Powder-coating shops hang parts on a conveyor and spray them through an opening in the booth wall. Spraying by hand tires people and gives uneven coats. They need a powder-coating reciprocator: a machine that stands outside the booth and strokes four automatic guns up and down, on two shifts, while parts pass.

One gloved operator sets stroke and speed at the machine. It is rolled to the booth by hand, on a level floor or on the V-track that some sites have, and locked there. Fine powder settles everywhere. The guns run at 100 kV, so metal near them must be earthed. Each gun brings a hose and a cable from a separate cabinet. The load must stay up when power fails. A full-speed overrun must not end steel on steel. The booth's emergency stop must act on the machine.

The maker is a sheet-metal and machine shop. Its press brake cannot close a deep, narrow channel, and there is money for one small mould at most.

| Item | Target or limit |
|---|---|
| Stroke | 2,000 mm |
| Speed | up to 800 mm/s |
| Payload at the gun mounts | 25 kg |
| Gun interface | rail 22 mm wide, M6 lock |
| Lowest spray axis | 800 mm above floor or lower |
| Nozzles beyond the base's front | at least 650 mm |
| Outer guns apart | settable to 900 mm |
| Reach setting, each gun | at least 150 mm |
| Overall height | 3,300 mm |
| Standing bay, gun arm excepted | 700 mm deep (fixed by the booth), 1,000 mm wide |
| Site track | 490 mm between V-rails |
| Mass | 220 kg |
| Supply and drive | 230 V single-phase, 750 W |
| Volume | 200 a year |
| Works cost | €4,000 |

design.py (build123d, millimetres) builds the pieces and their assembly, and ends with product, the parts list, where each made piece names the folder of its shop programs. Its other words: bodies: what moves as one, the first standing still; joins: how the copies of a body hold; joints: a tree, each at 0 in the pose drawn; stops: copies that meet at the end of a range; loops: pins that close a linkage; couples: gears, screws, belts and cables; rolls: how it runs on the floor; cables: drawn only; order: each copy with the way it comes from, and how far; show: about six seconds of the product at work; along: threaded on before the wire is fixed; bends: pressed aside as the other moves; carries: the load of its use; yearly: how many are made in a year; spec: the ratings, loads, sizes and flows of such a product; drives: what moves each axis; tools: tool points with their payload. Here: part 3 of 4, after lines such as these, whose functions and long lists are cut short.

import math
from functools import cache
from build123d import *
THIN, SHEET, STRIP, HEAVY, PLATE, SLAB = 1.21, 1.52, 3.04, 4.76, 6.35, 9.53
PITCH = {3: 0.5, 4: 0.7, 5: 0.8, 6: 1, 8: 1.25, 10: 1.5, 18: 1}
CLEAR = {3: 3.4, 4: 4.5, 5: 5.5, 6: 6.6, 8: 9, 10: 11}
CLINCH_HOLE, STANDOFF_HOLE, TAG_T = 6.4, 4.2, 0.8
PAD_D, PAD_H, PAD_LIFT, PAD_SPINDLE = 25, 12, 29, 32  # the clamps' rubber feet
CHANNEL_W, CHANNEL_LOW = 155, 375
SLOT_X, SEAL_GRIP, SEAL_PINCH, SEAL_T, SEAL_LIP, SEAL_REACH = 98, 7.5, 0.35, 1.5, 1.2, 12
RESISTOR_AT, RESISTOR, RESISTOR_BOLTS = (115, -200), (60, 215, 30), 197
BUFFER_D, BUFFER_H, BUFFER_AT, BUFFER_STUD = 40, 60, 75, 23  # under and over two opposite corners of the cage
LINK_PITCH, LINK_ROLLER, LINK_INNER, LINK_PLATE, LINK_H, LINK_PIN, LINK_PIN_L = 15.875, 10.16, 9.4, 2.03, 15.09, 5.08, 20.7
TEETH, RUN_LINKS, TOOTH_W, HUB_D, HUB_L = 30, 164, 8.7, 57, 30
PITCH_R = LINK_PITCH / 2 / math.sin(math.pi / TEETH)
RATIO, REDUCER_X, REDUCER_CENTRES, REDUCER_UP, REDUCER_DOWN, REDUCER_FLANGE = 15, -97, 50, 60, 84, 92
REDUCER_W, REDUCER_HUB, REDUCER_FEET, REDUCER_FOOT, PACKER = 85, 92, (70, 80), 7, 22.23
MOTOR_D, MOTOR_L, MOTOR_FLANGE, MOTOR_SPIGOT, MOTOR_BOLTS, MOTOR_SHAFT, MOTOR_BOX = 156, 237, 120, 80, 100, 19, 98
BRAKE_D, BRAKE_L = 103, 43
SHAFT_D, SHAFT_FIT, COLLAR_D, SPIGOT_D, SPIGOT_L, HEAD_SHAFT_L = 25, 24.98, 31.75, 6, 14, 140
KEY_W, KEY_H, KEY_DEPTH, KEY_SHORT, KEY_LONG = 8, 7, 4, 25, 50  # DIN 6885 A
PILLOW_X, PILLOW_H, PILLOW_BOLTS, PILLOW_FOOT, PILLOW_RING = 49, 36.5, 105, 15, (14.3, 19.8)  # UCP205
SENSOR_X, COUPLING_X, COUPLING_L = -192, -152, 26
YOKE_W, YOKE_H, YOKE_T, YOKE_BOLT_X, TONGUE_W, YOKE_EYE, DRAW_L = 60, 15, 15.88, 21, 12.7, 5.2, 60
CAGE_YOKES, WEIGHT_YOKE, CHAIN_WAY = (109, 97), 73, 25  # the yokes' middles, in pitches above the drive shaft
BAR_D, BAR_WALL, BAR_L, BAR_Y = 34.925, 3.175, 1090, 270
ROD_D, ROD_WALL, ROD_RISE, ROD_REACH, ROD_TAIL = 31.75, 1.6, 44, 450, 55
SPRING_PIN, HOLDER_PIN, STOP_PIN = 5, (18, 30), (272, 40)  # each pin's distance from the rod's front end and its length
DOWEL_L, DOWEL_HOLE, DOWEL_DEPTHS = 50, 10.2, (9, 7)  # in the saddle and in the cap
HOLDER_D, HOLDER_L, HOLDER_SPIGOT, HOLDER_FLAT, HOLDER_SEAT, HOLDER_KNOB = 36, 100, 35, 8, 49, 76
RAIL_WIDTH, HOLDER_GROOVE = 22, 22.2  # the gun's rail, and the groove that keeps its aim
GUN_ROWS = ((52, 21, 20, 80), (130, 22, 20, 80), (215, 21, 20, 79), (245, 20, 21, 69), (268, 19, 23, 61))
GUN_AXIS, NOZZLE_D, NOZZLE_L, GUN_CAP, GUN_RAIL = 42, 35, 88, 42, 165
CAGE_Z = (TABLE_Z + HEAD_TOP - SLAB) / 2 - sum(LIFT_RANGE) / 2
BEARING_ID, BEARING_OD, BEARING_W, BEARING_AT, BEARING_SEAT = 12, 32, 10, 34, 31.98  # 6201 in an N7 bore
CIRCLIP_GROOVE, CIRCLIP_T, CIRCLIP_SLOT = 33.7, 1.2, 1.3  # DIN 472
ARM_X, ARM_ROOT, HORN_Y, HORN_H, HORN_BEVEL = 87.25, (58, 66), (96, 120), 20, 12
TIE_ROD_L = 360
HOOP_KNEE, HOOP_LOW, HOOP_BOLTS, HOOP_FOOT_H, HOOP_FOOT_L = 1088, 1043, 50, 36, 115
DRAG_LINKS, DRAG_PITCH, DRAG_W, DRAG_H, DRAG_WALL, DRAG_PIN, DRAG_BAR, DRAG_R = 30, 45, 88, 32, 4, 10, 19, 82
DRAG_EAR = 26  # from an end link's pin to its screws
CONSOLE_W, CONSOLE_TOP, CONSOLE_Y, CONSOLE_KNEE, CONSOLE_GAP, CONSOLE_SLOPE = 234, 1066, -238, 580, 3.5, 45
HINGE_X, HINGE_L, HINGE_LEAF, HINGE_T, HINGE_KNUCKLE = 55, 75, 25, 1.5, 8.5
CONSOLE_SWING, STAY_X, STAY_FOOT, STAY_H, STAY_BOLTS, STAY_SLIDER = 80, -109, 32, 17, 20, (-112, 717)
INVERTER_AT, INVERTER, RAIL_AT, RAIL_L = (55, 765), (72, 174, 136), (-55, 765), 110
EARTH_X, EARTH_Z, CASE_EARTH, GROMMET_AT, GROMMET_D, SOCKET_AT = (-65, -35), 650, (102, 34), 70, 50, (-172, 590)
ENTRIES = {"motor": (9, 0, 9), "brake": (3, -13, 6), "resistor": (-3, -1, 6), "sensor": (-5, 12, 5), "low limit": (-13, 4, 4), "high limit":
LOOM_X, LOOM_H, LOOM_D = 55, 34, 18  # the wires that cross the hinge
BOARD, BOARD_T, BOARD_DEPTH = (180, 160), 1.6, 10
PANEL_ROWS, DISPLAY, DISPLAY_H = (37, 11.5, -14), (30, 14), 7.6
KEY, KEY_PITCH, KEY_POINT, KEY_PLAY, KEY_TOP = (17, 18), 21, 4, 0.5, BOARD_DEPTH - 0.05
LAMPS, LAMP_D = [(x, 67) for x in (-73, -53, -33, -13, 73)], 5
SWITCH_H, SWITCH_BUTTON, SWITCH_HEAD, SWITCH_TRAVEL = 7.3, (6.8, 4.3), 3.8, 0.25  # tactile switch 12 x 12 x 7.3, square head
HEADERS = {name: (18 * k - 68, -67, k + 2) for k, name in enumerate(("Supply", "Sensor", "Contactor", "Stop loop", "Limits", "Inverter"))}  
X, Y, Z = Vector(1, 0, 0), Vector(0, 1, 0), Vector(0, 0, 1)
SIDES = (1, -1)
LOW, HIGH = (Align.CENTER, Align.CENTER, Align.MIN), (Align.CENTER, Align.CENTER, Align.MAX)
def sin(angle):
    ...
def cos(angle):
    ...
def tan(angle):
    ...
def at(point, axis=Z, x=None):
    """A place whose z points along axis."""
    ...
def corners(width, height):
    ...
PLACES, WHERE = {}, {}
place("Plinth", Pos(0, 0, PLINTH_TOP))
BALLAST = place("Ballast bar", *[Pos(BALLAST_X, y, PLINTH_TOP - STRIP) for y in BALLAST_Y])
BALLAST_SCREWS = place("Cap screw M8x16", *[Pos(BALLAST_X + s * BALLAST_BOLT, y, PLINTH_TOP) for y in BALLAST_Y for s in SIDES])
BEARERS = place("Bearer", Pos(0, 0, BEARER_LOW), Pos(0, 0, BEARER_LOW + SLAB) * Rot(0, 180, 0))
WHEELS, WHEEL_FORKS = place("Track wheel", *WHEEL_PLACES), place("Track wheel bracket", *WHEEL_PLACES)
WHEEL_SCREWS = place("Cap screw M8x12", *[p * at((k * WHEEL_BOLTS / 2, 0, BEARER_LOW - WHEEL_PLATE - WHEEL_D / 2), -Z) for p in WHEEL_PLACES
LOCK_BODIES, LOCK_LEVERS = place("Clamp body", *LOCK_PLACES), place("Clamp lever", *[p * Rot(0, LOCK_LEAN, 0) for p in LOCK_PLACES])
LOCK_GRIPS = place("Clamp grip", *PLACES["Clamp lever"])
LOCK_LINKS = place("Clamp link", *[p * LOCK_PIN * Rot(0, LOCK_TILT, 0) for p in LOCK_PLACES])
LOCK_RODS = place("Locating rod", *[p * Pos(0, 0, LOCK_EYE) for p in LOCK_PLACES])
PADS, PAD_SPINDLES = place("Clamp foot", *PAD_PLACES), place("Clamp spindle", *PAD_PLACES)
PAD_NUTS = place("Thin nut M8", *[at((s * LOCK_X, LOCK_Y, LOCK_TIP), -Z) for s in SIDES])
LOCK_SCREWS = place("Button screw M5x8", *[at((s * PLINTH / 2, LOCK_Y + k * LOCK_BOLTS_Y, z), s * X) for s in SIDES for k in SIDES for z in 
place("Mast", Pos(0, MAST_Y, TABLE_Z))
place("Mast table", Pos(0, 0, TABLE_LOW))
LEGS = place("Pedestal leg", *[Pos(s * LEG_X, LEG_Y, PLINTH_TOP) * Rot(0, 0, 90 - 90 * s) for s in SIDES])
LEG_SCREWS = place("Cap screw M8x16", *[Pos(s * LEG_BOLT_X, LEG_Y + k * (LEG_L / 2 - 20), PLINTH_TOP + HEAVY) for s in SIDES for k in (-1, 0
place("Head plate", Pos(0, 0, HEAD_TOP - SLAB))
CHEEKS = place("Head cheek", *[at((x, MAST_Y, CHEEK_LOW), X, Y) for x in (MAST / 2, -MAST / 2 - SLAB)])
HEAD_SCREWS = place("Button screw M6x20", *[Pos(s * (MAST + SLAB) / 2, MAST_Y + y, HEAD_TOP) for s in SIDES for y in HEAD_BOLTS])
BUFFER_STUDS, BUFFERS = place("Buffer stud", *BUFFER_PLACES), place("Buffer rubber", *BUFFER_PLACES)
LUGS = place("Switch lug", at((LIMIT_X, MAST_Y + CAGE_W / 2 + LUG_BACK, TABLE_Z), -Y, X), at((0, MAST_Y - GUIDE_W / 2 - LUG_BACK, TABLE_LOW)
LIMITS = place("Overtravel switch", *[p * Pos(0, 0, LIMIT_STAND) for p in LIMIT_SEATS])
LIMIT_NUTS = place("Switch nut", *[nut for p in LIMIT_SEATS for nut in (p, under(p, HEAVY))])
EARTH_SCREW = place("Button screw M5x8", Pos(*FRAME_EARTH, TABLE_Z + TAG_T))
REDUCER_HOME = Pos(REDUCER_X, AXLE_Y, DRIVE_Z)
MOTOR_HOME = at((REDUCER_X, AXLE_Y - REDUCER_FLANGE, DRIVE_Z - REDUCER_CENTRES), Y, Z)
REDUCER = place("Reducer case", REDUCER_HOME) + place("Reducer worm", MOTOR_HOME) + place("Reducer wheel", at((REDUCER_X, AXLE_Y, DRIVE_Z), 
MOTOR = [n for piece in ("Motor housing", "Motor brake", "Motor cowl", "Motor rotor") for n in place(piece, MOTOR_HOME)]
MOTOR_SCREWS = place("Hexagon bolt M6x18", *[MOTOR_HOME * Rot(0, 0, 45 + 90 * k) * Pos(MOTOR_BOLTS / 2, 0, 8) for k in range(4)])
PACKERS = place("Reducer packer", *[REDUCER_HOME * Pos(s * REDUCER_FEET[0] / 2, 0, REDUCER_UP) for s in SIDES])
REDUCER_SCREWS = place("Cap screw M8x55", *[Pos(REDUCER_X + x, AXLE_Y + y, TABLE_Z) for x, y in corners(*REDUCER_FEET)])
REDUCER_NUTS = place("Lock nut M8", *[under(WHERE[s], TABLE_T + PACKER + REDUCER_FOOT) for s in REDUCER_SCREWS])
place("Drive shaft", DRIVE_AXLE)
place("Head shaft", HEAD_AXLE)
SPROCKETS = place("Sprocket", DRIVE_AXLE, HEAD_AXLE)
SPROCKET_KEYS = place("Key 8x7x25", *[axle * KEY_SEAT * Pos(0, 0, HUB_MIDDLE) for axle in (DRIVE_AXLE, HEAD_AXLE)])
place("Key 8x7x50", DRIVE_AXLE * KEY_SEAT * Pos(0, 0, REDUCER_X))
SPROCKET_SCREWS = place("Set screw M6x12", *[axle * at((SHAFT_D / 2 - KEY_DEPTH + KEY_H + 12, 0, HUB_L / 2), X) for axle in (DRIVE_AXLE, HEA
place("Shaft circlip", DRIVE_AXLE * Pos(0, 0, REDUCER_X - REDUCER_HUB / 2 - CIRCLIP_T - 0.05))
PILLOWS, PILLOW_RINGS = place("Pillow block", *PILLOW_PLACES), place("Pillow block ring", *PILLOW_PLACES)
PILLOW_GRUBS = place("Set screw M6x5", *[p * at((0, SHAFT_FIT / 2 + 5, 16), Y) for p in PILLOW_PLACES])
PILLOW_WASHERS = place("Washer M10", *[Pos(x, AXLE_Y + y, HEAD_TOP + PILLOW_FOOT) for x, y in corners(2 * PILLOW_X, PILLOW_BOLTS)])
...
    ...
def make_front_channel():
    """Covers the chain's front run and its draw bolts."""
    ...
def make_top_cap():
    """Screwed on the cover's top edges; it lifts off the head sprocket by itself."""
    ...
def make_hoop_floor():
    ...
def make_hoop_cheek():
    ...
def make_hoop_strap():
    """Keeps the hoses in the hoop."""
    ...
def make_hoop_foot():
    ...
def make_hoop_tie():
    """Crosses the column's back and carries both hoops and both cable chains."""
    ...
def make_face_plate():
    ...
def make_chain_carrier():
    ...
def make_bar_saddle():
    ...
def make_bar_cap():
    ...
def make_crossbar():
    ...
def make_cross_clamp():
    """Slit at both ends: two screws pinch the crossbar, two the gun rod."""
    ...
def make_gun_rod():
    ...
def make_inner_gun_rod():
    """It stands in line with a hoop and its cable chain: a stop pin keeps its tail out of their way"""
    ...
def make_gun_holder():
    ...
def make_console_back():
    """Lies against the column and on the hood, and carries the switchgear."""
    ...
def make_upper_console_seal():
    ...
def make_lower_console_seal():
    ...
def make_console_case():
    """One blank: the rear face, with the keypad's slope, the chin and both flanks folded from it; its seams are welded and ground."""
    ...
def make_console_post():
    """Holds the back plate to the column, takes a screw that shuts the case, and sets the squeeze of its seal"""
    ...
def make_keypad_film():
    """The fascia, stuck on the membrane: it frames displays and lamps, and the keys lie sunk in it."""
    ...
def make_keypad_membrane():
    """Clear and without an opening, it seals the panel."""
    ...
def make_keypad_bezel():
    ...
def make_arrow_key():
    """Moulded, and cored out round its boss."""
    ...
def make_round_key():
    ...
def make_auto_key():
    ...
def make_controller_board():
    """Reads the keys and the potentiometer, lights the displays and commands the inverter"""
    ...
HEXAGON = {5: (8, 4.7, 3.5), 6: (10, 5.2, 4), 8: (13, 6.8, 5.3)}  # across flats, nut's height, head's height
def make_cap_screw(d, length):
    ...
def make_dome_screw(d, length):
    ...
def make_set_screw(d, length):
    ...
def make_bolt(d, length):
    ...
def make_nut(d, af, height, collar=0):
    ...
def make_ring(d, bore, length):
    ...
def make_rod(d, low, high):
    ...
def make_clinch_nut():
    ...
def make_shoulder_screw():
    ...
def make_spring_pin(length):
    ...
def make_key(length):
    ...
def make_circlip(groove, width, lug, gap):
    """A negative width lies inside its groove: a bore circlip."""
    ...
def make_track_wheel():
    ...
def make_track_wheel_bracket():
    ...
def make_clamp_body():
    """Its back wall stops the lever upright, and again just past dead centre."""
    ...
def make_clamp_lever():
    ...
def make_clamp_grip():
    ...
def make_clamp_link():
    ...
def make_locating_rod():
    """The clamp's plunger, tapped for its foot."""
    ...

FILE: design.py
@cache
def make_clamp_foot():
    """Set on its spindle so that the locked clamp squeezes it 0.7 mm on the floor: two hold the machine against about 400 N"""
    with BuildPart() as foot:
        Cylinder(PAD_D / 2, PAD_H - 2, align=LOW)
        fillet(foot.edges().group_by(Axis.Z)[0], 2)
    return foot.part


@cache
def make_clamp_spindle():
    with BuildPart() as spindle:
        turned((0, PAD_H - 2), (PAD_D / 2, PAD_H - 2), (PAD_D / 2, PAD_H), (4, PAD_H), (4, PAD_H + PAD_SPINDLE), (0, PAD_H + PAD_SPINDLE))
    return spindle.part


# ---------------------------------------------------------------- Bought: drive
@cache
def make_buffer_stud():
    with BuildPart() as stud:
        turned((0, -BUFFER_STUD), (4, -BUFFER_STUD), (4, 0), (BUFFER_D / 2, 0), (BUFFER_D / 2, 2), (0, 2))
    return stud.part


@cache
def make_buffer_rubber():
    """Met 21 mm past the stroke's end. It gives 40 mm, and two take the 70 J of a loaded run at full speed before steel meets steel."""
    with BuildPart() as rubber:
        pin((0, 0, 2), Z, BUFFER_D, BUFFER_H - 2)
        fillet(rubber.edges().group_by(Axis.Z)[-1], 5)
    return rubber.part


LIMIT_THREAD, LIMIT_L = 36, 44


@cache
def make_overtravel_switch():
    """Inductive; past the stroke's ends a flag comes before its face, the cage's at the bottom and the counterweight's at the top."""
    with BuildPart() as switch:
        turned((0, -LIMIT_L), (4, -LIMIT_L), (8, -LIMIT_THREAD), (9, -LIMIT_THREAD), (9, 0), (0, 0))
    return switch.part


def worm_profile(play=0.0):
    return [(15 + play, 5 - play), (15 + play, 55 + play), (12 + play, 55 + play), (12 + play, 130), (0, 130), (0, 5 - play)]


def wheel_profile(play=0.0):
    r, half = REDUCER_CENTRES - 12.5 + play, REDUCER_HUB / 2
    return [(0, -half), (20 + play, -half), (20 + play, -11 - play), (r, -11 - play), (r, 11 + play), (20 + play, 11 + play), (20 + play, half), (0, half)]


def keyed_bore(d, width, top, low, high):
    pin((0, 0, low), Z, d, high - low, Mode.SUBTRACT)
    block(0, top, -width / 2, width / 2, low, high, Mode.SUBTRACT)

@cache
def make_reducer_case():
    home, half = REDUCER_HOME.inverse(), REDUCER_W / 2
    with BuildPart() as inside:
        turned(*worm_profile(0.05))
        Cylinder(MOTOR_SPIGOT / 2, 4, align=LOW)
        Cylinder(14, 6, align=LOW)
    with BuildPart() as bore:
        turned(*wheel_profile(0.05))
    with BuildPart() as case:
        with BuildSketch(Plane.YZ):
            rect(-REDUCER_UP, REDUCER_UP, -REDUCER_DOWN, REDUCER_UP)
            fillet(vertices(), 8)
        extrude(amount=half, both=True)
        with Locations(*[(s * half, 0, z) for s in SIDES for z in range(-56, 36, 12)]):  # cooling ribs
            Box(16, 2 * REDUCER_UP, 7, mode=Mode.SUBTRACT)
        pin((-half - 1, 0, 0), X, 86, REDUCER_W + 2)
        pin((0, -REDUCER_FLANGE, -REDUCER_CENTRES), Y, 66, REDUCER_FLANGE + REDUCER_UP + 3)
        pin((0, -REDUCER_FLANGE, -REDUCER_CENTRES), Y, MOTOR_FLANGE, 8)
        add(home * MOTOR_HOME * inside.part, mode=Mode.SUBTRACT)
        add(home * WHERE["Reducer wheel-1"] * bore.part, mode=Mode.SUBTRACT)
        holes("Reducer case-1", MOTOR_SCREWS, CLEAR[6], 8)
        for z, way in ((REDUCER_UP, -1), (-REDUCER_DOWN, 1)):  # both feet: four through holes, each over an open corner for its nut
            for x, y in corners(*REDUCER_FEET):
                pin((x, y, z), way * Z, 8.5, REDUCER_FOOT, Mode.SUBTRACT)
                block(0.58 * x, 1.5 * x, 0.62 * y, 1.7 * y, z + way * REDUCER_FOOT, z + way * (REDUCER_FOOT + 15), Mode.SUBTRACT)
    return case.part


@cache
def make_reducer_worm():
    with BuildPart() as worm:
        turned(*worm_profile())
        keyed_bore(MOTOR_SHAFT, 6, 12.3, 5, 42)
    return worm.part


@cache
def make_reducer_wheel():
    with BuildPart() as wheel:
        turned(*wheel_profile())
        keyed_bore(SHAFT_D, KEY_W, 15.8, -REDUCER_HUB / 2, REDUCER_HUB / 2)
    return wheel.part


MOTOR_FINS, MOTOR_BOX_AT, MOTOR_BOX_TOP = (-42, 0.4 * MOTOR_D - MOTOR_L), -102, 124


@cache
def make_motor_housing():
    with BuildPart() as housing:
        with BuildSketch(Plane.XY.offset(MOTOR_FINS[0])):
            Circle(0.44 * MOTOR_D)
            with PolarLocations(0.45 * MOTOR_D, 28):
                Rectangle(0.1 * MOTOR_D - 0.2, 3)
        extrude(amount=MOTOR_FINS[1] - MOTOR_FINS[0])
        pin((0, 0, MOTOR_FINS[0]), -Z, 0.96 * MOTOR_D, 18)
        pin((0, 0, 0), -Z, MOTOR_FLANGE, -MOTOR_FINS[0])
        pin((0, 0, 0), Z, MOTOR_SPIGOT, 3)
        with Locations((0, 0, MOTOR_BOX_AT)):  # terminal box, lid and two cable glands
            block(-MOTOR_BOX / 2, MOTOR_BOX / 2, 45, MOTOR_BOX_TOP - 8, -MOTOR_BOX / 2, MOTOR_BOX / 2)
            block(-MOTOR_BOX / 2 - 2, MOTOR_BOX / 2 + 2, MOTOR_BOX_TOP - 8, MOTOR_BOX_TOP, -MOTOR_BOX / 2 - 2, MOTOR_BOX / 2 + 2)
            for z in (0, -30):
                pin((MOTOR_BOX / 2, 97, z), X, 22, 16)
        pin((0, 0, 3), -Z, MOTOR_SHAFT + 0.1, MOTOR_L, Mode.SUBTRACT)
        pin((0, 0, -60), -Z, 70.6, 90.2, Mode.SUBTRACT)
        holes("Motor housing-1", MOTOR_SCREWS, 6, 20)
    return housing.part


MOTOR_END, RELEASE = -MOTOR_L - BRAKE_L, ((0, 0, MOTOR_FINS[1] - BRAKE_L / 2), X - Y)


@cache
def make_motor_brake():
    """Springs close it when the power is off; its hand release points at the left service plate."""
    with BuildPart() as brake:
        pin((0, 0, MOTOR_FINS[1]), -Z, BRAKE_D, BRAKE_L)
        pin(*RELEASE, 8, BRAKE_D)
        pin((0, 0, MOTOR_FINS[1]), -Z, MOTOR_SHAFT + 0.1, BRAKE_L, Mode.SUBTRACT)
    return brake.part


@cache
def make_motor_cowl():
    with BuildPart() as cowl:
        pin((0, 0, MOTOR_END), Z, MOTOR_D, MOTOR_FINS[1] - MOTOR_END)
        fillet(cowl.edges().group_by(Axis.Z)[0], 8)
        pin((0, 0, MOTOR_END + 3), Z, MOTOR_D - 9, MOTOR_L, Mode.SUBTRACT)
        pin(*RELEASE, 18, BRAKE_D, Mode.SUBTRACT)
        with BuildSketch(Plane.XY.offset(MOTOR_END)):  # air grille
            for r in (56, 44, 32, 20):
                Circle(r + 4)
                Circle(r - 4, mode=Mode.SUBTRACT)
            with PolarLocations(0, 3):
                Rectangle(MOTOR_D, 6, mode=Mode.SUBTRACT)
        extrude(amount=3, mode=Mode.SUBTRACT)
    return cowl.part


@cache
def make_motor_rotor():
    with BuildPart() as rotor:
        pin((0, 0, 40), -Z, MOTOR_SHAFT, 22 - MOTOR_END)
        pin((0, 0, -60.1), -Z, 70, 90)
        block(0, 12, -3, 3, 6, 36)
        with Locations((0, 0, MOTOR_END + 31)):  # fan
            Cylinder(16, 25)
            with PolarLocations(34, 7):
                Box(44, 3, 25)
    return rotor.part


@cache
def make_sprocket():
    tip, seat = PITCH_R + 0.23 * LINK_PITCH, 0.505 * LINK_ROLLER
    with BuildPart() as sprocket:
        turned((0, -TOOTH_W / 2), (tip - 8, -TOOTH_W / 2), (tip, 2 - TOOTH_W / 2), (tip, TOOTH_W / 2 - 2), (tip - 8, TOOTH_W / 2), (HUB_D / 2, TOOTH_W / 2), (HUB_D / 2, HUB_L - TOOTH_W / 2), (0, HUB_L - TOOTH_W / 2))
        with BuildSketch(mode=Mode.PRIVATE) as gap:
            Circle(seat)
            outline((-seat * sin(25), -seat * cos(25)), (6, -seat / cos(25) - 6 * tan(25)), (6, seat / cos(25) + 6 * tan(25)), (-seat * sin(25), seat * cos(25)))
        with BuildSketch():
            with PolarLocations(PITCH_R, TEETH):
                add(gap.sketch)
        extrude(amount=TOOTH_W / 2, both=True, mode=Mode.SUBTRACT)
        keyed_bore(SHAFT_D, KEY_W, 15.8, -TOOTH_W, HUB_L)
        pin((0, 0, HUB_L / 2), X, 6, HUB_D, Mode.SUBTRACT)
    return sprocket.part


@cache
def chain_link(inner):
    gap, d = (LINK_INNER, LINK_ROLLER) if inner else (LINK_INNER + 2 * LINK_PLATE + 0.2, LINK_PIN)
    with BuildPart() as link:
        with BuildSketch(Plane.XY.offset(gap / 2), Plane.XY.offset(-gap / 2 - LINK_PLATE)):
            SlotCenterToCenter(LINK_PITCH, LINK_H)
        extrude(amount=LINK_PLATE)
        with GridLocations(LINK_PITCH, 1, 2, 1):
            Cylinder(d / 2, gap if inner else LINK_PIN_L)
            if inner:
                Cylinder(LINK_PIN / 2 + 0.04, LINK_PIN_L, mode=Mode.SUBTRACT)
    return link.part


def chain_pins(upper):
    """From an eye of the carriage's yoke, over the head sprocket or under the drive's, to an eye of the counterweight's."""
    s, axle, front = (1, RUN_LINKS, CAGE_YOKES[0]) if upper else (-1, 0, CAGE_YOKES[1])
    wrap = [Vector(0, axle * LINK_PITCH) + Vector(PITCH_R, 0).rotate(Axis.Z, s * k * 360 / TEETH) for k in range(TEETH // 2)]
    return [Vector(PITCH_R, k * LINK_PITCH) for k in range(front + s, axle, s)] + wrap + [Vector(-PITCH_R, k * LINK_PITCH) for k in range(axle, WEIGHT_YOKE, -s)]


@cache
def connecting_link():
    with BuildPart() as link:
        add(chain_link(False))
        with BuildSketch(Plane.XY.offset(LINK_INNER / 2 + 2 * LINK_PLATE + 0.1)):  # its spring clip
            SlotCenterToCenter(LINK_PITCH, 11)
            SlotCenterToCenter(LINK_PITCH, LINK_PIN - 0.8, mode=Mode.SUBTRACT)
        extrude(amount=0.8)
    return link.part


@cache
def make_roller_chain():
    """Two open lengths, each with a connecting link at both ends."""
    links = []
    for pins in (chain_pins(True), chain_pins(False)):
        for k, (p, q) in enumerate(zip(pins, pins[1:])):
            link = connecting_link() if k in (0, len(pins) - 2) else chain_link(k % 2 == 1)
            links.append(link.solid().moved(at((p + q) / 2, Z, q - p)))
    return Part(links)


PILLOW_RIM = 33.7


@cache
def make_pillow_block():
    with BuildPart() as housing:
        with BuildSketch():
            Circle(34.5)
            both_halves((39, -PILLOW_H), (34.5, 0))
        extrude(amount=12.5, both=True)
        with BuildSketch(Plane.XZ.offset(PILLOW_H)):
            RectangleRounded(140, 38, 11)
            with GridLocations(PILLOW_BOLTS, 1, 2, 1):
                SlotOverall(18, 13, mode=Mode.SUBTRACT)
        extrude(amount=-PILLOW_FOOT)
        pin((0, 0, 0), Vector(1, 1.2, 0), 6, 41)  # grease nipple
        Cylinder(PILLOW_RIM / 2 + 0.05, 30, mode=Mode.SUBTRACT)
        Cylinder(20.05, 8.1, mode=Mode.SUBTRACT)
        with Locations((0, 0, 12.5), (0, 0, -12.5)):
            Cylinder(24, 8, mode=Mode.SUBTRACT)
    return housing.part


@cache
def make_pillow_block_ring():
    r, (inner, outer) = PILLOW_RIM / 2, PILLOW_RING
    with BuildPart() as ring:
        turned((SHAFT_D / 2, -inner), (r, -inner), (r, -4), (20, -4), (20, 4), (r, 4), (r, outer), (SHAFT_D / 2, outer))
        holes(PILLOW_RINGS[0], PILLOW_GRUBS[:1], 6, 8)
    return ring.part


SENSOR_D, SENSOR_L = 22, 19


@cache
def make_potentiometer():
    with BuildPart() as body:
        turned((0, -SENSOR_L), (SENSOR_D / 2, -SENSOR_L), (SENSOR_D / 2, 0), (5, 0), (5, 8), (3.03, 8), (3.03, -4), (8, -4), (8, -8), (0, -8))
        with Locations((0, SENSOR_D / 2, -SENSOR_L / 2)):
            with GridLocations(5, 1, 3, 1):
                Box(2.5, 10, 0.6)
    return body.part


@cache
def make_potentiometer_shaft():
    with BuildPart() as shaft:
        turned((0, -7.9), (7.9, -7.9), (7.9, -4.1), (SPIGOT_D / 2, -4.1), (SPIGOT_D / 2, 27), (0, 27))
    return shaft.part


@cache
def make_sensor_coupling():
    with BuildPart() as coupling:
        add(tube(19, SPIGOT_D, COUPLING_L, 0.3))
        for k in range(4):
            with Locations(Pos(0, 0, COUPLING_L / 2 + 2.4 * (k - 1.5)) * Rot(0, 0, 90 * k)):
                block(-5, 10, -10, 10, -0.3, 0.3, Mode.SUBTRACT)
        holes("Sensor coupling-1", COUPLING_GRUBS, 4, 8)
    return coupling.part


@cache
def make_braking_resistor():
    """Takes what the falling load and each reversal give back, 240 J a cycle or 50 W, and sinks it in the plinth."""
    width, length, height = RESISTOR
    with BuildPart() as resistor:
        Box(width, length, 3, align=LOW)
        Box(width, RESISTOR_BOLTS - 22, height, align=LOW)
        with Locations((0, 0, height)):
            with GridLocations(7, 1, 7, 1):
                Box(3, length, 5, mode=Mode.SUBTRACT)
        holes("Braking resistor-1", RESISTOR_SCREWS, CLEAR[5], 3)
    return resistor.part


# ---------------------------------------------------------------- Bought: slot seals and cable chains
@cache
def make_slot_seal(side, on_channel):
    """A steel-cored clip on a slot's edge, and a flocked lip that leans outward."""
    edge, way = (Vector(CHANNEL_W / 2 - THIN / 2, 0), Y) if on_channel else (Vector(SLOT_X, THIN / 2), X)
    root = Vector(CHANNEL_W / 2 + SEAL_T / 2, -SEAL_T / 2) if on_channel else edge - X * SEAL_T / 2
    tip = Vector(ARM_X + math.copysign(SEAL_LIP / 2 + 0.05, root.X - ARM_X), SEAL_REACH)
    with BuildPart() as seal:
        with BuildSketch(Plane.XY.offset(SLOT_LOW)):
            with Locations(at(edge, Z, way)):
                rect(-SEAL_T, SEAL_GRIP, -THIN / 2 - SEAL_T, THIN / 2 + SEAL_T)
                rect(0, SEAL_GRIP, SEAL_PINCH - THIN / 2, THIN / 2 - SEAL_PINCH, Mode.SUBTRACT)
            with Locations(at((root + tip) / 2, Z, tip - root)):
                SlotCenterToCenter((tip - root).length, SEAL_LIP)
        extrude(amount=SLOT_TOP - SLOT_LOW)
        with BuildSketch(Plane(origin=(ARM_X, 0, CAGE_Z), x_dir=X, z_dir=-Y)):
            wedge_section(0.05)
        extrude(amount=2 * SEAL_REACH, both=True, mode=Mode.SUBTRACT)
        if side < 0:
            mirror(about=Plane.YZ, mode=Mode.REPLACE)
    return seal.part


DRAG_SIDE = DRAG_W / 2 - DRAG_WALL


def drag_plates(pin_at, reach, outer):
    """Two side plates, round about a pivot: the outer ones are bored, the inner ones carry its pins."""
    inside = DRAG_SIDE + 0.1 if outer else DRAG_SIDE - DRAG_WALL
    for s in SIDES:
        with BuildSketch(Plane.YZ.offset(s * inside), mode=Mode.PRIVATE) as plate:
            rect(pin_at, pin_at + reach, -DRAG_H / 2, DRAG_H / 2)
            with Locations((pin_at, 0)):
                Circle(DRAG_H / 2)
                if outer:
                    Circle(DRAG_PIN / 2 + 0.1, mode=Mode.SUBTRACT)
        extrude(Pos(s * inside, 0, 0) * (Plane.YZ * plate.sketch_local), s * (DRAG_WALL - 0.1), dir=X)
        if not outer:
            pin((s * inside, pin_at, 0), s * X, DRAG_PIN, 2 * DRAG_WALL)


@cache
def make_cable_chain_link():
    reach, inner = 0.6 * DRAG_PITCH, DRAG_SIDE - DRAG_WALL
    with BuildPart() as link:
        drag_plates(0, reach, True)
        drag_plates(DRAG_PITCH, -reach, False)
        block(-DRAG_W / 2, DRAG_W / 2, DRAG_PITCH - reach, reach, -DRAG_H / 2, DRAG_H / 2)
        block(0.2 - inner, inner - 0.2, (DRAG_PITCH - DRAG_BAR) / 2, (DRAG_PITCH + DRAG_BAR) / 2, -DRAG_H / 2, DRAG_H / 2)
        block(-inner, inner, 0, DRAG_PITCH, 3 - DRAG_H / 2, DRAG_H / 2 - 3, Mode.SUBTRACT)
    return link.part


@cache
def make_cable_chain_end(outer):
    s, half = (1, DRAG_W / 2) if outer else (-1, DRAG_SIDE - 0.1)
    with BuildPart() as end:
        drag_plates(0, s * (DRAG_EAR + 11), outer)
        block(-half, half, s * (DRAG_EAR - 8), s * (DRAG_EAR + 11), -DRAG_H / 2, DRAG_WALL - DRAG_H / 2)
        for k in SIDES:
            pin((k * HOOP_BOLTS / 2, s * DRAG_EAR, -DRAG_H / 2), Z, CLEAR[5], DRAG_WALL, Mode.SUBTRACT)
    return end.part


# ---------------------------------------------------------------- Bought: guns and plugs
@cache
def make_tube_plug(d, wall):
    r = d / 2 + 1
    with BuildPart() as plug:
        with BuildSketch(Plane.XZ):
            rect(0, r, 0, r + 6)
            fillet(vertices().sort_by_distance((r, r + 6, 0))[0], r - 2)
            rect(0, d / 2 - wall + 0.05, -15, 0)
            rect(0, d / 2 - wall - 2, -15, r - 4, Mode.SUBTRACT)
        revolve(axis=Axis.Z)
    return plug.part


KNOB_STUD = 35


@cache
def make_gun_knob():
    with BuildPart() as knob:
        turned((0, -KNOB_STUD), (3, -KNOB_STUD), (3, 0), (5.5, 0), (5.5, 4), (8, 5), (8, 11), (6.5, 12.5), (0, 12.5))
    return knob.part


def across(y):
    return Plane(origin=(0, y, 0), x_dir=X, z_dir=-Y)


GUN_BACK, GUN_NOSE = GUN_ROWS[0][0], GUN_ROWS[-1][0]


@cache
def make_gun_body():
    """The shell round the 100 kV cascade and the powder tube."""
    with BuildPart() as body:
        for y, half, low, high in GUN_ROWS:
            with BuildSketch(across(y)):
                with Locations((0, (low + high) / 2)):
                    RectangleRounded(2 * half, high - low, 0.35 * min(2 * half, high - low))
        loft(ruled=True)
        pin((0, GUN_BACK, GUN_AXIS), Y, 12, GUN_NOSE - GUN_BACK, Mode.SUBTRACT)
    return body.part


@cache
def make_gun_nozzle():
    r, end = NOZZLE_D / 2, GUN_NOSE + NOZZLE_L
    with BuildPart() as nozzle:
        with BuildSketch(Plane.XY.offset(GUN_AXIS)):
            outline((6, GUN_NOSE), (r, GUN_NOSE), (r, end - 14), (r - 6, end), (6, end))
        revolve(axis=Axis((0, 0, GUN_AXIS), Y))
    return nozzle.part


@cache
def make_gun_tip():
    """The flat-spray tip with its slot."""
    end = GUN_NOSE + NOZZLE_L
    with BuildPart() as tip:
        with BuildSketch(Plane.XY.offset(GUN_AXIS)):
            outline((6, end), (9, end), (8, end + 30), (4, end + 42), (0, end + 42), (0, end + 34), (6, end + 24))
        revolve(axis=Axis((0, 0, GUN_AXIS), Y))
        block(-1.5, 1.5, end + 22, end + 42, GUN_AXIS - 10, GUN_AXIS + 10, Mode.SUBTRACT)
    return tip.part


@cache
def make_gun_mount():
    """The rail under the gun, and the end cap with its two connections."""
    _, half, low, high = GUN_ROWS[0]
    with BuildPart() as mount:
        with BuildSketch(across(GUN_BACK)):
            with Locations((0, (low + high) / 2)):
                RectangleRounded(2 * half, high - low, 14)
        extrude(amount=GUN_CAP)
        chamfer(mount.faces().sort_by(Axis.Y)[0].edges(), 5)
        block(-RAIL_WIDTH / 2, RAIL_WIDTH / 2, HOLDER_SEAT, GUN_BACK, HOLDER_FLAT, low + 4)
        block(-RAIL_WIDTH / 2, RAIL_WIDTH / 2, GUN_BACK, GUN_RAIL, HOLDER_FLAT, low)
        pin((0, GUN_BACK, high - 18), -Y, 17, GUN_CAP + 28)
        pin((0, GUN_BACK, high - 18), -Y, 12, GUN_CAP + 60)
        pin((0, GUN_BACK, low + 17), -Y, 13, GUN_CAP + 22)
        pin((0, GUN_RAIL - 38, HOLDER_FLAT), -Z, 9, 34)  # the rail's lock screw
        pin((0, GUN_RAIL - 38, HOLDER_FLAT - 27), -Z, 14, 9)
        pin((0, GUN_BACK, high - 18), -Y, 8, GUN_CAP + 60, Mode.SUBTRACT)
        holes(GUNS[0][2], KNOBS[:1], 6, KNOB_STUD + 1)
    return mount.part


# ---------------------------------------------------------------- Bought: console
@cache
def make_hinge_leaf(fixed):
    r, step = HINGE_KNUCKLE / 2, HINGE_L / 5
    with BuildPart() as leaf:
        pin((-HINGE_L / 2, 0, 0), X, HINGE_KNUCKLE, HINGE_L)
        if fixed:
            block(-HINGE_L / 2, HINGE_L / 2, -HINGE_LEAF, 0, -r, HINGE_T - r)
        else:
            block(-HINGE_L / 2, HINGE_L / 2, r - HINGE_T, r, 0, HINGE_LEAF)
        with GridLocations(2 * step, 1, 2 if fixed else 3, 1):
            Box(step + 0.3, HINGE_KNUCKLE + 0.4, HINGE_KNUCKLE + 0.4, mode=Mode.SUBTRACT)
        pin((-HINGE_L / 2, 0, 0), X, 3.5 if fixed else 3.6, HINGE_L, Mode.ADD if fixed else Mode.SUBTRACT)
        if fixed:
            holes(HINGE_FEET[0], HINGE_SCREWS[:2], CLEAR[5], 3)
    return leaf.part


STAY_T, STAY_W, STAY_NECK, STAY_CHEEK = 2.5, 18, 8, CONSOLE_W / 2 - SHEET + STAY_X
STAY_RUN = [((STAY_PIN - HINGE.position).rotate(Axis.X, angle) + HINGE.position - STAY_PIVOT).length for angle in (0, CONSOLE_SWING)]  # pivot to slider, shut and open


@cache
def make_stay_foot():
    with BuildPart() as foot:
        block(STAY_T / 2 + 0.1, 21, -STAY_BOLTS / 2 - 8, STAY_BOLTS / 2 + 8, 0, 2)
        block(STAY_T / 2 + 0.1, STAY_T / 2 + 2.1, -STAY_W / 2, STAY_W / 2, 0, STAY_H + STAY_W / 2)
        pin((STAY_T / 2 + 0.1, 0, STAY_H), -X, 6, STAY_T + 0.2)
        pin((-STAY_T / 2 - 0.1, 0, STAY_H), -X, 10, 1.5)
        holes(STAY[0], GEAR_NUTS[4:6], CLEAR[5], 2)
    return foot.part


@cache
def make_stay_arm():
    with BuildPart() as arm:
        with BuildSketch():
            with Locations((STAY_RUN[1] / 2, 0)):
                SlotCenterToCenter(STAY_RUN[1], STAY_W)
            with Locations((sum(STAY_RUN) / 2 - 2.55, 0)):
                SlotCenterToCenter(STAY_RUN[1] - STAY_RUN[0] + 5, STAY_NECK + 0.1, mode=Mode.SUBTRACT)
            Circle(3.05, mode=Mode.SUBTRACT)
        extrude(amount=STAY_T / 2, both=True)
    return arm.part

@cache
def make_stay_slider():
    """Its brake grips the arm with 150 N, 105 mm from the hinge: the case's 12 N m stay where they are left."""
    with BuildPart() as slider:
        turned((2.5, -STAY_CHEEK), (9, -STAY_CHEEK), (9, -STAY_T / 2), (STAY_NECK / 2, -STAY_T / 2), (STAY_NECK / 2, STAY_T / 2), (9, STAY_T / 2), (9, STAY_CHEEK), (2.5, STAY_CHEEK))
    return slider.part


@cache
def make_cable_entry():
    """A rubber membrane that seals and grips each cable in a hole of its own."""
    r, panel = GROMMET_D / 2, -2 * SHEET
    with BuildPart() as entry:
        turned((0, 5), (r + 4, 5), (r + 4, 0), (r, 0), (r, panel), (r + 2, panel), (r, panel - 3), (0, panel - 3))
        for x, y, d in ENTRIES.values():
            pin((x, y, 5), -Z, d, 12, Mode.SUBTRACT)
    return entry.part


@cache
def make_cable_tie():
    """Pulled tight round the loom, on a post with a self-adhesive foot."""
    with BuildPart() as tie:
        Box(20, 20, 2, align=LOW)
        Box(3.6, 6, LOOM_H, align=LOW)
        pin((-1.8, 0, LOOM_H), X, LOOM_D + 2.4, 3.6)
        pin((-1.8, 0, LOOM_H), X, LOOM_D, 3.6, Mode.SUBTRACT)
    return tie.part


@cache
def make_inverter():
    """Its 35 W of loss leave by the back plate and the case, 0.45 m2 of steel"""
    w, h, deep = INVERTER
    with BuildPart() as inverter:
        Box(w, h, deep, align=LOW)
        chamfer(inverter.edges().group_by(Axis.Z)[-1], 3)
        Box(24, h + 30, 3, align=LOW)
        with Locations((0, 0, 25)):  # heat sink fins
            with GridLocations(9, 1, 7, 1):
                Box(5.5, h, 38, mode=Mode.SUBTRACT)
        block(-26, 26, 30, 70, deep - 1, deep, Mode.SUBTRACT)  # its own keypad
        holes("Inverter-1", GEAR_NUTS[:2], CLEAR[5], 3)
    return inverter.part


RAIL_W, RAIL_H, MODULE = 35, 7.5, (17.8, 86, 66)  # EN 60715 TH35


@cache
def make_din_rail():
    with BuildPart() as rail:
        with BuildSketch(Plane.YZ):
            both_halves((13.5, 0), (13.5, RAIL_H - 1), (RAIL_W / 2, RAIL_H - 1), (RAIL_W / 2, RAIL_H), (12.5, RAIL_H), (12.5, 1))
        extrude(amount=RAIL_L / 2, both=True)
        holes("DIN rail-1", GEAR_NUTS[2:4], CLEAR[5], 3)
    return rail.part


@cache
def make_rail_module(nose):
    w, h, deep = MODULE
    with BuildPart() as module:
        with BuildSketch(Plane.YZ):
            both_halves((h / 2, 2.5), (h / 2, deep - 18), (22.5, deep - 18), (22.5, deep - 18 + nose))
            both_halves((RAIL_W / 2 - 0.6, 2.5), (RAIL_W / 2 - 0.6, RAIL_H - 1.1), (RAIL_W / 2 + 0.1, RAIL_H - 1.1), (RAIL_W / 2 + 0.1, RAIL_H), mode=Mode.SUBTRACT)
        extrude(amount=w / 2, both=True)
        for s in SIDES:
            pin((0, s * 33, deep - 18), -Z, 6, 4, Mode.SUBTRACT)  # terminal screws
    return module.part


@cache
def make_earth_tag(d):
    with BuildPart() as tag:
        with BuildSketch():
            Circle(0.95 * d)
            rect(-1.7, 1.7, -9, 0)
            Circle(d / 2 + 0.15, mode=Mode.SUBTRACT)
        extrude(amount=TAG_T)
        pin((0, -7.5, 2.45), -Y, 4.9, 10)
    return tag.part


@cache
def make_mains_socket():
    with BuildPart() as shell:
        turned((7.5, -8.5), (10, -8.5), (10, -2.5), (12, -2.5), (12, 0), (10, 0), (10, 13), (8.5, 13), (8.5, 2), (7.5, 2), (7.5, 1), (8.5, 1), (8.5, -7.5), (7.5, -7.5))
    return shell.part


@cache
def make_mains_socket_insert():
    with BuildPart() as insert:
        pin((0, 0, -7.5), Z, 17, 8.5)
        with PolarLocations(5, 3):
            pin((0, 0, -13.5), Z, 2.5, 23)
    return insert.part


@cache
def make_display():
    """Three seven-segment digits."""
    with BuildPart() as display:
        Box(*DISPLAY, DISPLAY_H, align=LOW)
        with BuildSketch(Plane.XY.offset(DISPLAY_H)):
            with GridLocations(9, 1, 3, 1):
                with GridLocations(1, 4.6, 1, 3):
                    Rectangle(3.8, 1)
                with GridLocations(5.2, 4.6, 2, 2):
                    Rectangle(1, 3.6)
        extrude(amount=-0.3, mode=Mode.SUBTRACT)
    return display.part


@cache
def make_lamp():
    with BuildPart() as lamp:
        Cylinder(LAMP_D / 2, KEY_TOP, align=LOW)
        fillet(lamp.edges().group_by(Axis.Z)[-1], 2)
    return lamp.part


@cache
def make_key_switch():
    with BuildPart() as body:
        Box(12, 12, 3.5, align=LOW)
        with GridLocations(13, 5, 2, 2):
            Box(2, 1, 0.3, align=LOW)
        pin((0, 0, 2 - SWITCH_TRAVEL), Z, SWITCH_BUTTON[0] + 1.1, 1 + SWITCH_TRAVEL, Mode.SUBTRACT)
        pin((0, 0, 3), Z, SWITCH_BUTTON[0] + 0.1, 1, Mode.SUBTRACT)
    return body.part


@cache
def make_key_switch_stem():
    d, top = SWITCH_BUTTON
    with BuildPart() as stem:
        turned((0, 2), (d / 2 + 0.5, 2), (d / 2 + 0.5, 3), (d / 2, 3), (d / 2, top), (0, top))
        block(-SWITCH_HEAD / 2, SWITCH_HEAD / 2, -SWITCH_HEAD / 2, SWITCH_HEAD / 2, top, SWITCH_H)
    return stem.part


PLUG_PITCH, PLUG_W, PLUG_H = 2, 6, 11


@cache
def make_board_connector(name):
    ways = HEADERS[name][2]
    with BuildPart() as plug:
        Box(PLUG_PITCH * (ways + 1), PLUG_W, PLUG_H, align=LOW)
        block(1 - ways, ways - 1, PLUG_W / 2, PLUG_W / 2 + 1, 3, PLUG_H)  # the rib that keys the plug
    return plug.part


if __name__ == "__main__":
    assembly = Compound(children=[
        WHERE["Plinth-1"] * make_plinth(),  # Plinth-1
        *[p * make_bearer() for p in PLACES["Bearer"]],  # Bearer
        *[p * make_ballast_bar() for p in PLACES["Ballast bar"]],  # Ballast bar
        *[p * make_track_wheel() for p in PLACES["Track wheel"]],  # Track wheel
        *[p * make_track_wheel_bracket() for p in PLACES["Track wheel bracket"]],  # Track wheel bracket
        *[p * make_cap_screw(8, 12) for p in PLACES["Cap screw M8x12"]],  # Cap screw M8x12
        *[p * make_clamp_body() for p in PLACES["Clamp body"]],  # Clamp body
        *[p * make_clamp_lever() for p in PLACES["Clamp lever"]],  # Clamp lever
        *[p * make_clamp_grip() for p in PLACES["Clamp grip"]],  # Clamp grip
        *[p * make_clamp_link() for p in PLACES["Clamp link"]],  # Clamp link
        *[p * make_locating_rod() for p in PLACES["Locating rod"]],  # Locating rod
        *[p * make_clamp_foot() for p in PLACES["Clamp foot"]],  # Clamp foot
        *[p * make_clamp_spindle() for p in PLACES["Clamp spindle"]],  # Clamp spindle
        *[p * make_nut(8, 13, 4) for p in PLACES["Thin nut M8"]],  # Thin nut M8
        *[p * make_dome_screw(5, 8) for p in PLACES["Button screw M5x8"]],  # Button screw M5x8
        WHERE["Mast-1"] * make_mast(),  # Mast-1
        WHERE["Mast table-1"] * make_mast_table(),  # Mast table-1
        *[p * make_pedestal_leg() for p in PLACES["Pedestal leg"]],  # Pedestal leg
        *[p * make_cap_screw(8, 16) for p in PLACES["Cap screw M8x16"]],  # Cap screw M8x16
        WHERE["Head plate-1"] * make_head_plate(),  # Head plate-1
        *[p * make_head_cheek() for p in PLACES["Head cheek"]],  # Head cheek
        *[p * make_buffer_stud() for p in PLACES["Buffer stud"]],  # Buffer stud
        *[p * make_buffer_rubber() for p in PLACES["Buffer rubber"]],  # Buffer rubber
        *[p * make_switch_lug() for p in PLACES["Switch lug"]],  # Switch lug
        *[p * make_overtravel_switch() for p in PLACES["Overtravel switch"]],  # Overtravel switch
        *[p * make_nut(18, 24, 4) for p in PLACES["Switch nut"]],  # Switch nut
        WHERE["Reducer case-1"] * make_reducer_case(),  # Reducer case-1
        WHERE["Reducer worm-1"] * make_reducer_worm(),  # Reducer worm-1
        WHERE["Reducer wheel-1"] * make_reducer_wheel(),  # Reducer wheel-1
        WHERE["Motor housing-1"] * make_motor_housing(),  # Motor housing-1
        WHERE["Motor brake-1"] * make_motor_brake(),  # Motor brake-1
        WHERE["Motor cowl-1"] * make_motor_cowl(),  # Motor cowl-1
        WHERE["Motor rotor-1"] * make_motor_rotor(),  # Motor rotor-1
        *[p * make_bolt(6, 18) for p in PLACES["Hexagon bolt M6x18"]],  # Hexagon bolt M6x18
        *[p * make_reducer_packer() for p in PLACES["Reducer packer"]],  # Reducer packer
        *[p * make_cap_screw(8, 55) for p in PLACES["Cap screw M8x55"]],  # Cap screw M8x55
        *[p * make_nut(8, 13, 6.8, 2.4) for p in PLACES["Lock nut M8"]],  # Lock nut M8
        WHERE["Drive shaft-1"] * make_drive_shaft(),  # Drive shaft-1
        WHERE["Head shaft-1"] * make_head_shaft(),  # Head shaft-1
        *[p * make_sprocket() for p in PLACES["Sprocket"]],  # Sprocket
        *[p * make_key(KEY_SHORT) for p in PLACES["Key 8x7x25"]],  # Key 8x7x25
        WHERE["Key 8x7x50-1"] * make_key(KEY_LONG),  # Key 8x7x50-1
        *[p * make_set_screw(6, 12) for p in PLACES["Set screw M6x12"]],  # Set screw M6x12
        WHERE["Shaft circlip-1"] * make_circlip(SHAFT_GROOVE_D, 3, 4.4, 40),  # Shaft circlip-1
        *[p * make_pillow_block() for p in PLACES["Pillow block"]],  # Pillow block
        *[p * make_pillow_block_ring() for p in PLACES["Pillow block ring"]],  # Pillow block ring
        *[p * make_set_screw(6, 5) for p in PLACES["Set screw M6x5"]],  # Set screw M6x5
        *[p * make_ring(20, 10.5, 2) for p in PLACES["Washer M10"]],  # Washer M10
        *[p * make_cap_screw(10, 30) for p in PLACES["Cap screw M10x30"]],  # Cap screw M10x30
        WHERE["Roller chain-1"] * make_roller_chain(),  # Roller chain-1
        WHERE["Sensor bracket-1"] * make_sensor_bracket(),  # Sensor bracket-1
        *[p * make_cap_screw(8, 20) for p in PLACES["Cap screw M8x20"]],  # Cap screw M8x20
        WHERE["Potentiometer-1"] * make_potentiometer(),  # Potentiometer-1
        WHERE["Potentiometer shaft-1"] * make_potentiometer_shaft(),  # Potentiometer shaft-1
        WHERE["Potentiometer nut-1"] * make_nut(10, 12, 2),  # Potentiometer nut-1
        WHERE["Sensor coupling-1"] * make_sensor_coupling(),  # Sensor coupling-1
        *[p * make_set_screw(4, 6) for p in PLACES["Set screw M4x6"]],  # Set screw M4x6
        *[p * make_corner_angle() for p in PLACES["Corner angle"]],  # Corner angle
        *[p * make_cage_plate() for p in PLACES["Cage plate"]],  # Cage plate
        *[p * make_carriage_arm() for p in PLACES["Carriage arm"]],  # Carriage arm
        *[p * make_chain_anchor() for p in PLACES["Chain anchor"]],  # Chain anchor
        WHERE["Cage flag-1"] * make_cage_flag(),  # Cage flag-1
        *[p * make_roller_hub() for p in PLACES["Roller hub"]],  # Roller hub
        *[p * make_long_spacer() for p in PLACES["Long spacer"]],  # Long spacer
        *[p * make_roller_tyre() for p in PLACES["Roller tyre"]],  # Roller tyre
        *[p * make_ring(BEARING_OD, 18.5, BEARING_W) for p in PLACES["Roller bearing outer ring"]],  # Roller bearing outer ring
        *[p * make_ring(18.4, BEARING_ID, BEARING_W) for p in PLACES["Roller bearing inner ring"]],  # Roller bearing inner ring
        *[p * make_circlip(CIRCLIP_GROOVE, -3.2, -5.4, 50) for p in PLACES["Bore circlip"]],  # Bore circlip
        *[p * make_short_spacer() for p in PLACES["Short spacer"]],  # Short spacer
        *[p * make_roller_axle() for p in PLACES["Roller axle"]],  # Roller axle
        *[p * make_nut(10, 16, 8.4, 3) for p in PLACES["Lock nut M10"]],  # Lock nut M10
        *[p * make_chain_yoke() for p in PLACES["Chain yoke"]],  # Chain yoke
        *[p * make_bolt(8, DRAW_L) for p in PLACES["Hexagon bolt M8x60"]],  # Hexagon bolt M8x60
        *[p * make_weight_slab() for p in PLACES["Weight slab"]],  # Weight slab
        *[p * make_weight_guide() for p in PLACES["Weight guide"]],  # Weight guide
        *[p * make_shoulder_screw() for p in PLACES["Shoulder screw"]],  # Shoulder screw
        *[p * make_weight_roller() for p in PLACES["Weight roller"]],  # Weight roller
        WHERE["Weight flag-1"] * make_weight_flag(),  # Weight flag-1
        *[p * make_rod(8, -TIE_ROD_L, 0) for p in PLACES["Tie rod"]],  # Tie rod
        *[p * make_dome_screw(5, 10) for p in PLACES["Button screw M5x10"]],  # Button screw M5x10
        WHERE["Hood-1"] * make_hood(),  # Hood-1
        WHERE["Housing wall right-1"] * make_housing_wall_right(),  # Housing wall right-1
        WHERE["Housing wall left-1"] * make_housing_wall_left(),  # Housing wall left-1
        *[p * make_hood_gusset() for p in PLACES["Hood gusset"]],  # Hood gusset
        *[p * make_deck() for p in PLACES["Deck"]],  # Deck
        *[p * make_service_plate() for p in PLACES["Service plate"]],  # Service plate
        WHERE["Front plate-1"] * make_front_plate(),  # Front plate-1
        WHERE["Braking resistor-1"] * make_braking_resistor(),  # Braking resistor-1
        *[p * make_dome_screw(5, 12) for p in PLACES["Button screw M5x12"]],  # Button screw M5x12
        *[p * make_clinch_nut() for p in PLACES["Clinch nut M5"]],  # Clinch nut M5
        WHERE["Column cover-1"] * make_column_cover(),  # Column cover-1
        *[p * make_slot_angle() for p in PLACES["Slot angle"]],  # Slot angle
        WHERE["Front channel-1"] * make_front_channel(),  # Front channel-1
        WHERE["Slot seal right-1"] * make_slot_seal(1, False),  # Slot seal right-1
        WHERE["Slot seal left-1"] * make_slot_seal(-1, False),  # Slot seal left-1
        WHERE["Channel seal right-1"] * make_slot_seal(1, True),  # Channel seal right-1
        WHERE["Channel seal left-1"] * make_slot_seal(-1, True),  # Channel seal left-1
        WHERE["Top cap-1"] * make_top_cap(),  # Top cap-1
        *[p * make_hoop_floor() for p in PLACES["Hoop floor"]],  # Hoop floor
        *[p * make_hoop_cheek() for p in PLACES["Hoop cheek"]],  # Hoop cheek
        *[p * make_hoop_strap() for p in PLACES["Hoop strap"]],  # Hoop strap
        *[p * make_hoop_foot() for p in PLACES["Hoop foot"]],  # Hoop foot
        WHERE["Hoop tie-1"] * make_hoop_tie(),  # Hoop tie-1
        *[p * make_cable_chain_link() for p in PLACES["Cable chain link"]],  # Cable chain link
        *[p * make_cable_chain_end(False) for p in PLACES["Cable chain fixed end"]],  # Cable chain fixed end
        *[p * make_cable_chain_end(True) for p in PLACES["Cable chain moving end"]],  # Cable chain moving end
        WHERE["Face plate-1"] * make_face_plate(),  # Face plate-1
        WHERE["Chain carrier-1"] * make_chain_carrier(),  # Chain carrier-1
        *[p * make_dome_screw(6, 16) for p in PLACES["Button screw M6x16"]],  # Button screw M6x16
        *[p * make_dome_screw(6, 20) for p in PLACES["Button screw M6x20"]],  # Button screw M6x20
        WHERE["Bar saddle-1"] * make_bar_saddle(),  # Bar saddle-1
        WHERE["Bar cap-1"] * make_bar_cap(),  # Bar cap-1
        *[p * make_cap_screw(8, 45) for p in PLACES["Cap screw M8x45"]],  # Cap screw M8x45
        WHERE["Crossbar-1"] * make_crossbar(),  # Crossbar-1
        WHERE["Dowel 10x50-1"] * make_rod(10, 0, DOWEL_L),  # Dowel 10x50-1
        *[p * make_tube_plug(BAR_D, BAR_WALL) for p in PLACES["Crossbar plug"]],  # Crossbar plug
        *[p * make_cross_clamp() for p in PLACES["Cross clamp"]],  # Cross clamp
        *[p * make_cap_screw(6, 35) for p in PLACES["Cap screw M6x35"]],  # Cap screw M6x35
        *[p * make_gun_rod() for p in PLACES["Gun rod"]],  # Gun rod
        *[p * make_inner_gun_rod() for p in PLACES["Inner gun rod"]],  # Inner gun rod
        *[p * make_spring_pin(HOLDER_PIN[1]) for p in PLACES["Holder pin"]],  # Holder pin
        *[p * make_spring_pin(STOP_PIN[1]) for p in PLACES["Stop pin"]],  # Stop pin

        *[p * make_tube_plug(ROD_D, ROD_WALL) for p in PLACES["Gun rod plug"]],  # Gun rod plug
        *[p * make_gun_holder() for p in PLACES["Gun holder"]],  # Gun holder
        *[p * make_gun_knob() for p in PLACES["Gun knob"]],  # Gun knob
        *[p * make_gun_body() for p in PLACES["Gun body"]],  # Gun body
        *[p * make_gun_nozzle() for p in PLACES["Gun nozzle"]],  # Gun nozzle
        *[p * make_gun_mount() for p in PLACES["Gun mount"]],  # Gun mount
        *[p * make_gun_tip() for p in PLACES["Gun tip"]],  # Gun tip
        WHERE["Console back-1"] * make_console_back(),  # Console back-1
        WHERE["Console case-1"] * make_console_case(),  # Console case-1
        WHERE["Upper console seal-1"] * make_upper_console_seal(),  # Upper console seal-1
        WHERE["Lower console seal-1"] * make_lower_console_seal(),  # Lower console seal-1
        *[p * make_hinge_leaf(True) for p in PLACES["Hinge fixed leaf"]],  # Hinge fixed leaf
        *[p * make_hinge_leaf(False) for p in PLACES["Hinge moving leaf"]],  # Hinge moving leaf
        WHERE["Stay foot-1"] * make_stay_foot(),  # Stay foot-1
        WHERE["Stay arm-1"] * make_stay_arm(),  # Stay arm-1
        WHERE["Stay slider-1"] * make_stay_slider(),  # Stay slider-1
        *[p * make_cable_tie() for p in PLACES["Cable tie"]],  # Cable tie
        *[p * make_rod(5, 0, 12) for p in PLACES["Clinch stud M5x12"]],  # Clinch stud M5x12
        *[p * make_console_post() for p in PLACES["Console post"]],  # Console post
        *[p * make_nut(5, *HEXAGON[5][:2]) for p in PLACES["Nut M5"]],  # Nut M5
        WHERE["Cable entry-1"] * make_cable_entry(),  # Cable entry-1
        WHERE["Inverter-1"] * make_inverter(),  # Inverter-1
        WHERE["DIN rail-1"] * make_din_rail(),  # DIN rail-1
        WHERE["Fuse holder-1"] * make_rail_module(20),  # Fuse holder-1
        WHERE["Contactor-1"] * make_rail_module(18),  # Contactor-1
        WHERE["Power supply-1"] * make_rail_module(10),  # Power supply-1
        WHERE["Neutral terminal-1"] * make_rail_module(2),  # Neutral terminal-1
        *[p * make_earth_tag(5) for p in PLACES["Earth tag"]],  # Earth tag
        WHERE["Saddle tag-1"] * make_earth_tag(6),  # Saddle tag-1
        WHERE["Mains socket-1"] * make_mains_socket(),  # Mains socket-1
        WHERE["Mains socket insert-1"] * make_mains_socket_insert(),  # Mains socket insert-1
        WHERE["Mains socket nut-1"] * make_nut(20, 23, 2),  # Mains socket nut-1
        WHERE["Keypad film-1"] * make_keypad_film(),  # Keypad film-1
        WHERE["Keypad membrane-1"] * make_keypad_membrane(),  # Keypad membrane-1
        WHERE["Keypad bezel-1"] * make_keypad_bezel(),  # Keypad bezel-1
        *[p * make_dome_screw(3, 6) for p in PLACES["Pan screw M3x6"]],  # Pan screw M3x6
        *[p * make_ring(STANDOFF_HOLE, 3, BOARD_DEPTH) for p in PLACES["Standoff M3x10"]],  # Standoff M3x10
        WHERE["Controller board-1"] * make_controller_board(),  # Controller board-1
        *[p * make_display() for p in PLACES["Display"]],  # Display
        *[p * make_lamp() for p in PLACES["Lamp"]],  # Lamp
        *[p * make_key_switch() for p in PLACES["Key switch"]],  # Key switch
        WHERE["Stop switch-1"] * make_key_switch(),  # Stop switch-1
        *[p * make_key_switch_stem() for p in PLACES["Key switch stem"]],  # Key switch stem
        WHERE["Stop switch stem-1"] * make_key_switch_stem(),  # Stop switch stem-1
        *[p * make_arrow_key() for p in PLACES["Arrow key"]],  # Arrow key
        WHERE["Start key-1"] * make_round_key(),  # Start key-1
        WHERE["Auto key-1"] * make_auto_key(),  # Auto key-1
        WHERE["Stop key-1"] * make_round_key(),  # Stop key-1
        WHERE["Supply connector-1"] * make_board_connector("Supply"),  # Supply connector-1
        WHERE["Sensor connector-1"] * make_board_connector("Sensor"),  # Sensor connector-1
        WHERE["Contactor connector-1"] * make_board_connector("Contactor"),  # Contactor connector-1
        WHERE["Stop loop connector-1"] * make_board_connector("Stop loop"),  # Stop loop connector-1
        WHERE["Limits connector-1"] * make_board_connector("Limits"),  # Limits connector-1
        WHERE["Inverter connector-1"] * make_board_connector("Inverter"),  # Inverter connector-1
    ])


# ---------------------------------------------------------------- The pieces
ORANGE, BLACK, ZINC, SILVER = "#ff6414 paint", "#1e1c1c paint", "zinc steel", "aluminium"
PLATE_STEEL, SHEET_STEEL, ALLOY, EXTRUSION = "mild steel S235", "steel DC01", "aluminium 6061-T6", "aluminium 6063-T6"
PIECES = {}


def copies(*pieces):
    return [f"{piece}-{k + 1}" for piece in pieces for k in range(len(PLACES[piece]))]


def made(material, finish, *pieces, **more):
    for piece in pieces:
        PIECES[piece] = {"folder": piece.lower().replace(" ", "_"), "material": material, "finish": finish, **more}


def bought(name, *parts):
    """A unit and its parts, each (piece, material, finish, grams, thread, ...)."""
    for piece, material, finish, grams, *threads in parts:
        PIECES[piece] = {"bought": name, "material": material, "finish": finish, "grams": grams, **({"threads": threads} if threads else {})}


def xyz(point):
    return [round(v, 3) + 0.0 for v in Vector(point)]


def spot(place, *offset):
    return (place * Pos(*offset)).position if offset else place.position


def thread(male, d, start, end, pitch=None):
    return {"male": male, "d": d, "pitch": pitch or PITCH[d], "from": xyz((0, 0, start)), "to": xyz((0, 0, end))}


def tapped(copy, screws, d, start, end):
    """The threads of a bought part, measured down from the seats of their screws."""
    seats = [WHERE[copy].inverse() * WHERE[s] for s in screws]
    return [{**thread(False, d, 0, 0), "from": xyz(spot(p, 0, 0, -start)), "to": xyz(spot(p, 0, 0, -end))} for p in seats]


made(PLATE_STEEL, BLACK, "Plinth", "Bearer", "Face plate", "Chain carrier", "Hoop foot", "Hoop tie")
made(PLATE_STEEL, BLACK, "Mast", "Mast table", "Pedestal leg", "Head plate", "Head cheek", "Switch lug", "Corner angle", "Carriage arm", "Chain anchor", "Cage flag")
made("structural steel S355", BLACK, "Cage plate")
made(PLATE_STEEL, ZINC, "Sensor bracket", "Reducer packer", "Weight flag", "Weight slab", "Weight guide", "Ballast bar")
made("steel C45", "blackened steel", "Drive shaft", "Head shaft", "Roller axle")
made("structural steel S355", "blackened steel", "Chain yoke")
made("free-cutting steel 11SMnPb30", ZINC, "Long spacer", "Short spacer", "Console post")
made(SHEET_STEEL, BLACK, "Hood", "Housing wall right", "Housing wall left", "Hood gusset", "Deck", "Service plate", "Front plate", "Front channel", "Top cap", "Hoop floor", "Hoop cheek", "Hoop strap")
made(SHEET_STEEL, ORANGE, "Column cover", "Slot angle", "Console back", "Console case")
made(ALLOY, SILVER, "Roller hub", "Bar saddle", "Bar cap", "Cross clamp", "Keypad bezel")
made(EXTRUSION, SILVER, "Crossbar", "Gun rod", "Inner gun rod")
made(ALLOY, "black anodised aluminium", "Gun holder")
made("TPU", "#c8962d plastic", "Roller tyre")
made("acetal (POM)", "white plastic", "Weight roller")
made("foam", "black foam", "Upper console seal", "Lower console seal")
made("PET", "#d4d6d8 plastic", "Keypad film")
made("PET", "clear", "Keypad membrane", flexible=True)
made("ABS", "#a4a7ab plastic", "Arrow key")
made("resin", "#a4a7ab plastic", "Auto key")
made("resin", "#19b06a plastic", "Start key", folder="round_key")
made("resin", "#dc2b2b plastic", "Stop key", folder="round_key")
made("FR4", "green", "Controller board")

STANDARDS = {"Cap screw": "ISO4762", "Button screw": "ISO7380", "Pan screw": "ISO7045", "Set screw": "ISO4026", "Hexagon bolt": "ISO4017", "Nut": "ISO4032",
             "Thin nut": "ISO4035", "Lock nut": "ISO7040", "Dowel": "ISO2338", "Washer": "ISO7089", "Clinch nut": "CLINCH", "Clinch stud": "STUD", "Standoff": "STANDOFF"}
for piece in PLACES:
    kind, _, size = piece.rpartition(" ")
    if kind in STANDARDS and piece not in PIECES:
        PIECES[piece] = {"bought": f"{STANDARDS[kind]} {size}"}
for piece in ("Button screw M5x8", "Button screw M5x10", "Button screw M5x12"):
    PIECES[piece]["finish"] = ZINC
PIECES.update({"Tie rod": {"bought": f"ROD M8x{TIE_ROD_L}"}, "Roller bearing outer ring": {"bought": "BEARING 6201"}, "Roller bearing inner ring": {"bought": "BEARING 6201"}})
for piece, (_, length) in (("Holder pin", HOLDER_PIN), ("Stop pin", STOP_PIN)):
    bought(f"slotted spring pin ISO 8752 5 x {length}, heavy duty, stainless", (piece, "stainless spring steel 301", "bright steel", round(0.092 * length, 1)))
bought("shoulder screw 8 x 8, M6, 12.9", ("Shoulder screw", "alloy steel 12.9", "blackened steel", 10, thread(True, 6, 0, -11)))
bought("key DIN 6885 A, 8 x 7, 25 long", ("Key 8x7x25", "steel C45", "bright steel", 10))
bought("key DIN 6885 A, 8 x 7, 50 long", ("Key 8x7x50", "steel C45", "bright steel", 21))
bought("shaft circlip DIN 471 25 x 1.2, groove 23.9 x 1.3", ("Shaft circlip", "spring steel", "blackened spring steel", 1.8))
bought("bore circlip DIN 472 32 x 1.2, groove 33.7 x 1.3", ("Bore circlip", "spring steel", "blackened spring steel", 2.3))
bought("V-groove track wheel 80 in a plate bracket, sealed bearings, 300 kg", ("Track wheel", "steel C45", ZINC, 950), ("Track wheel bracket", "steel", ZINC, 650))
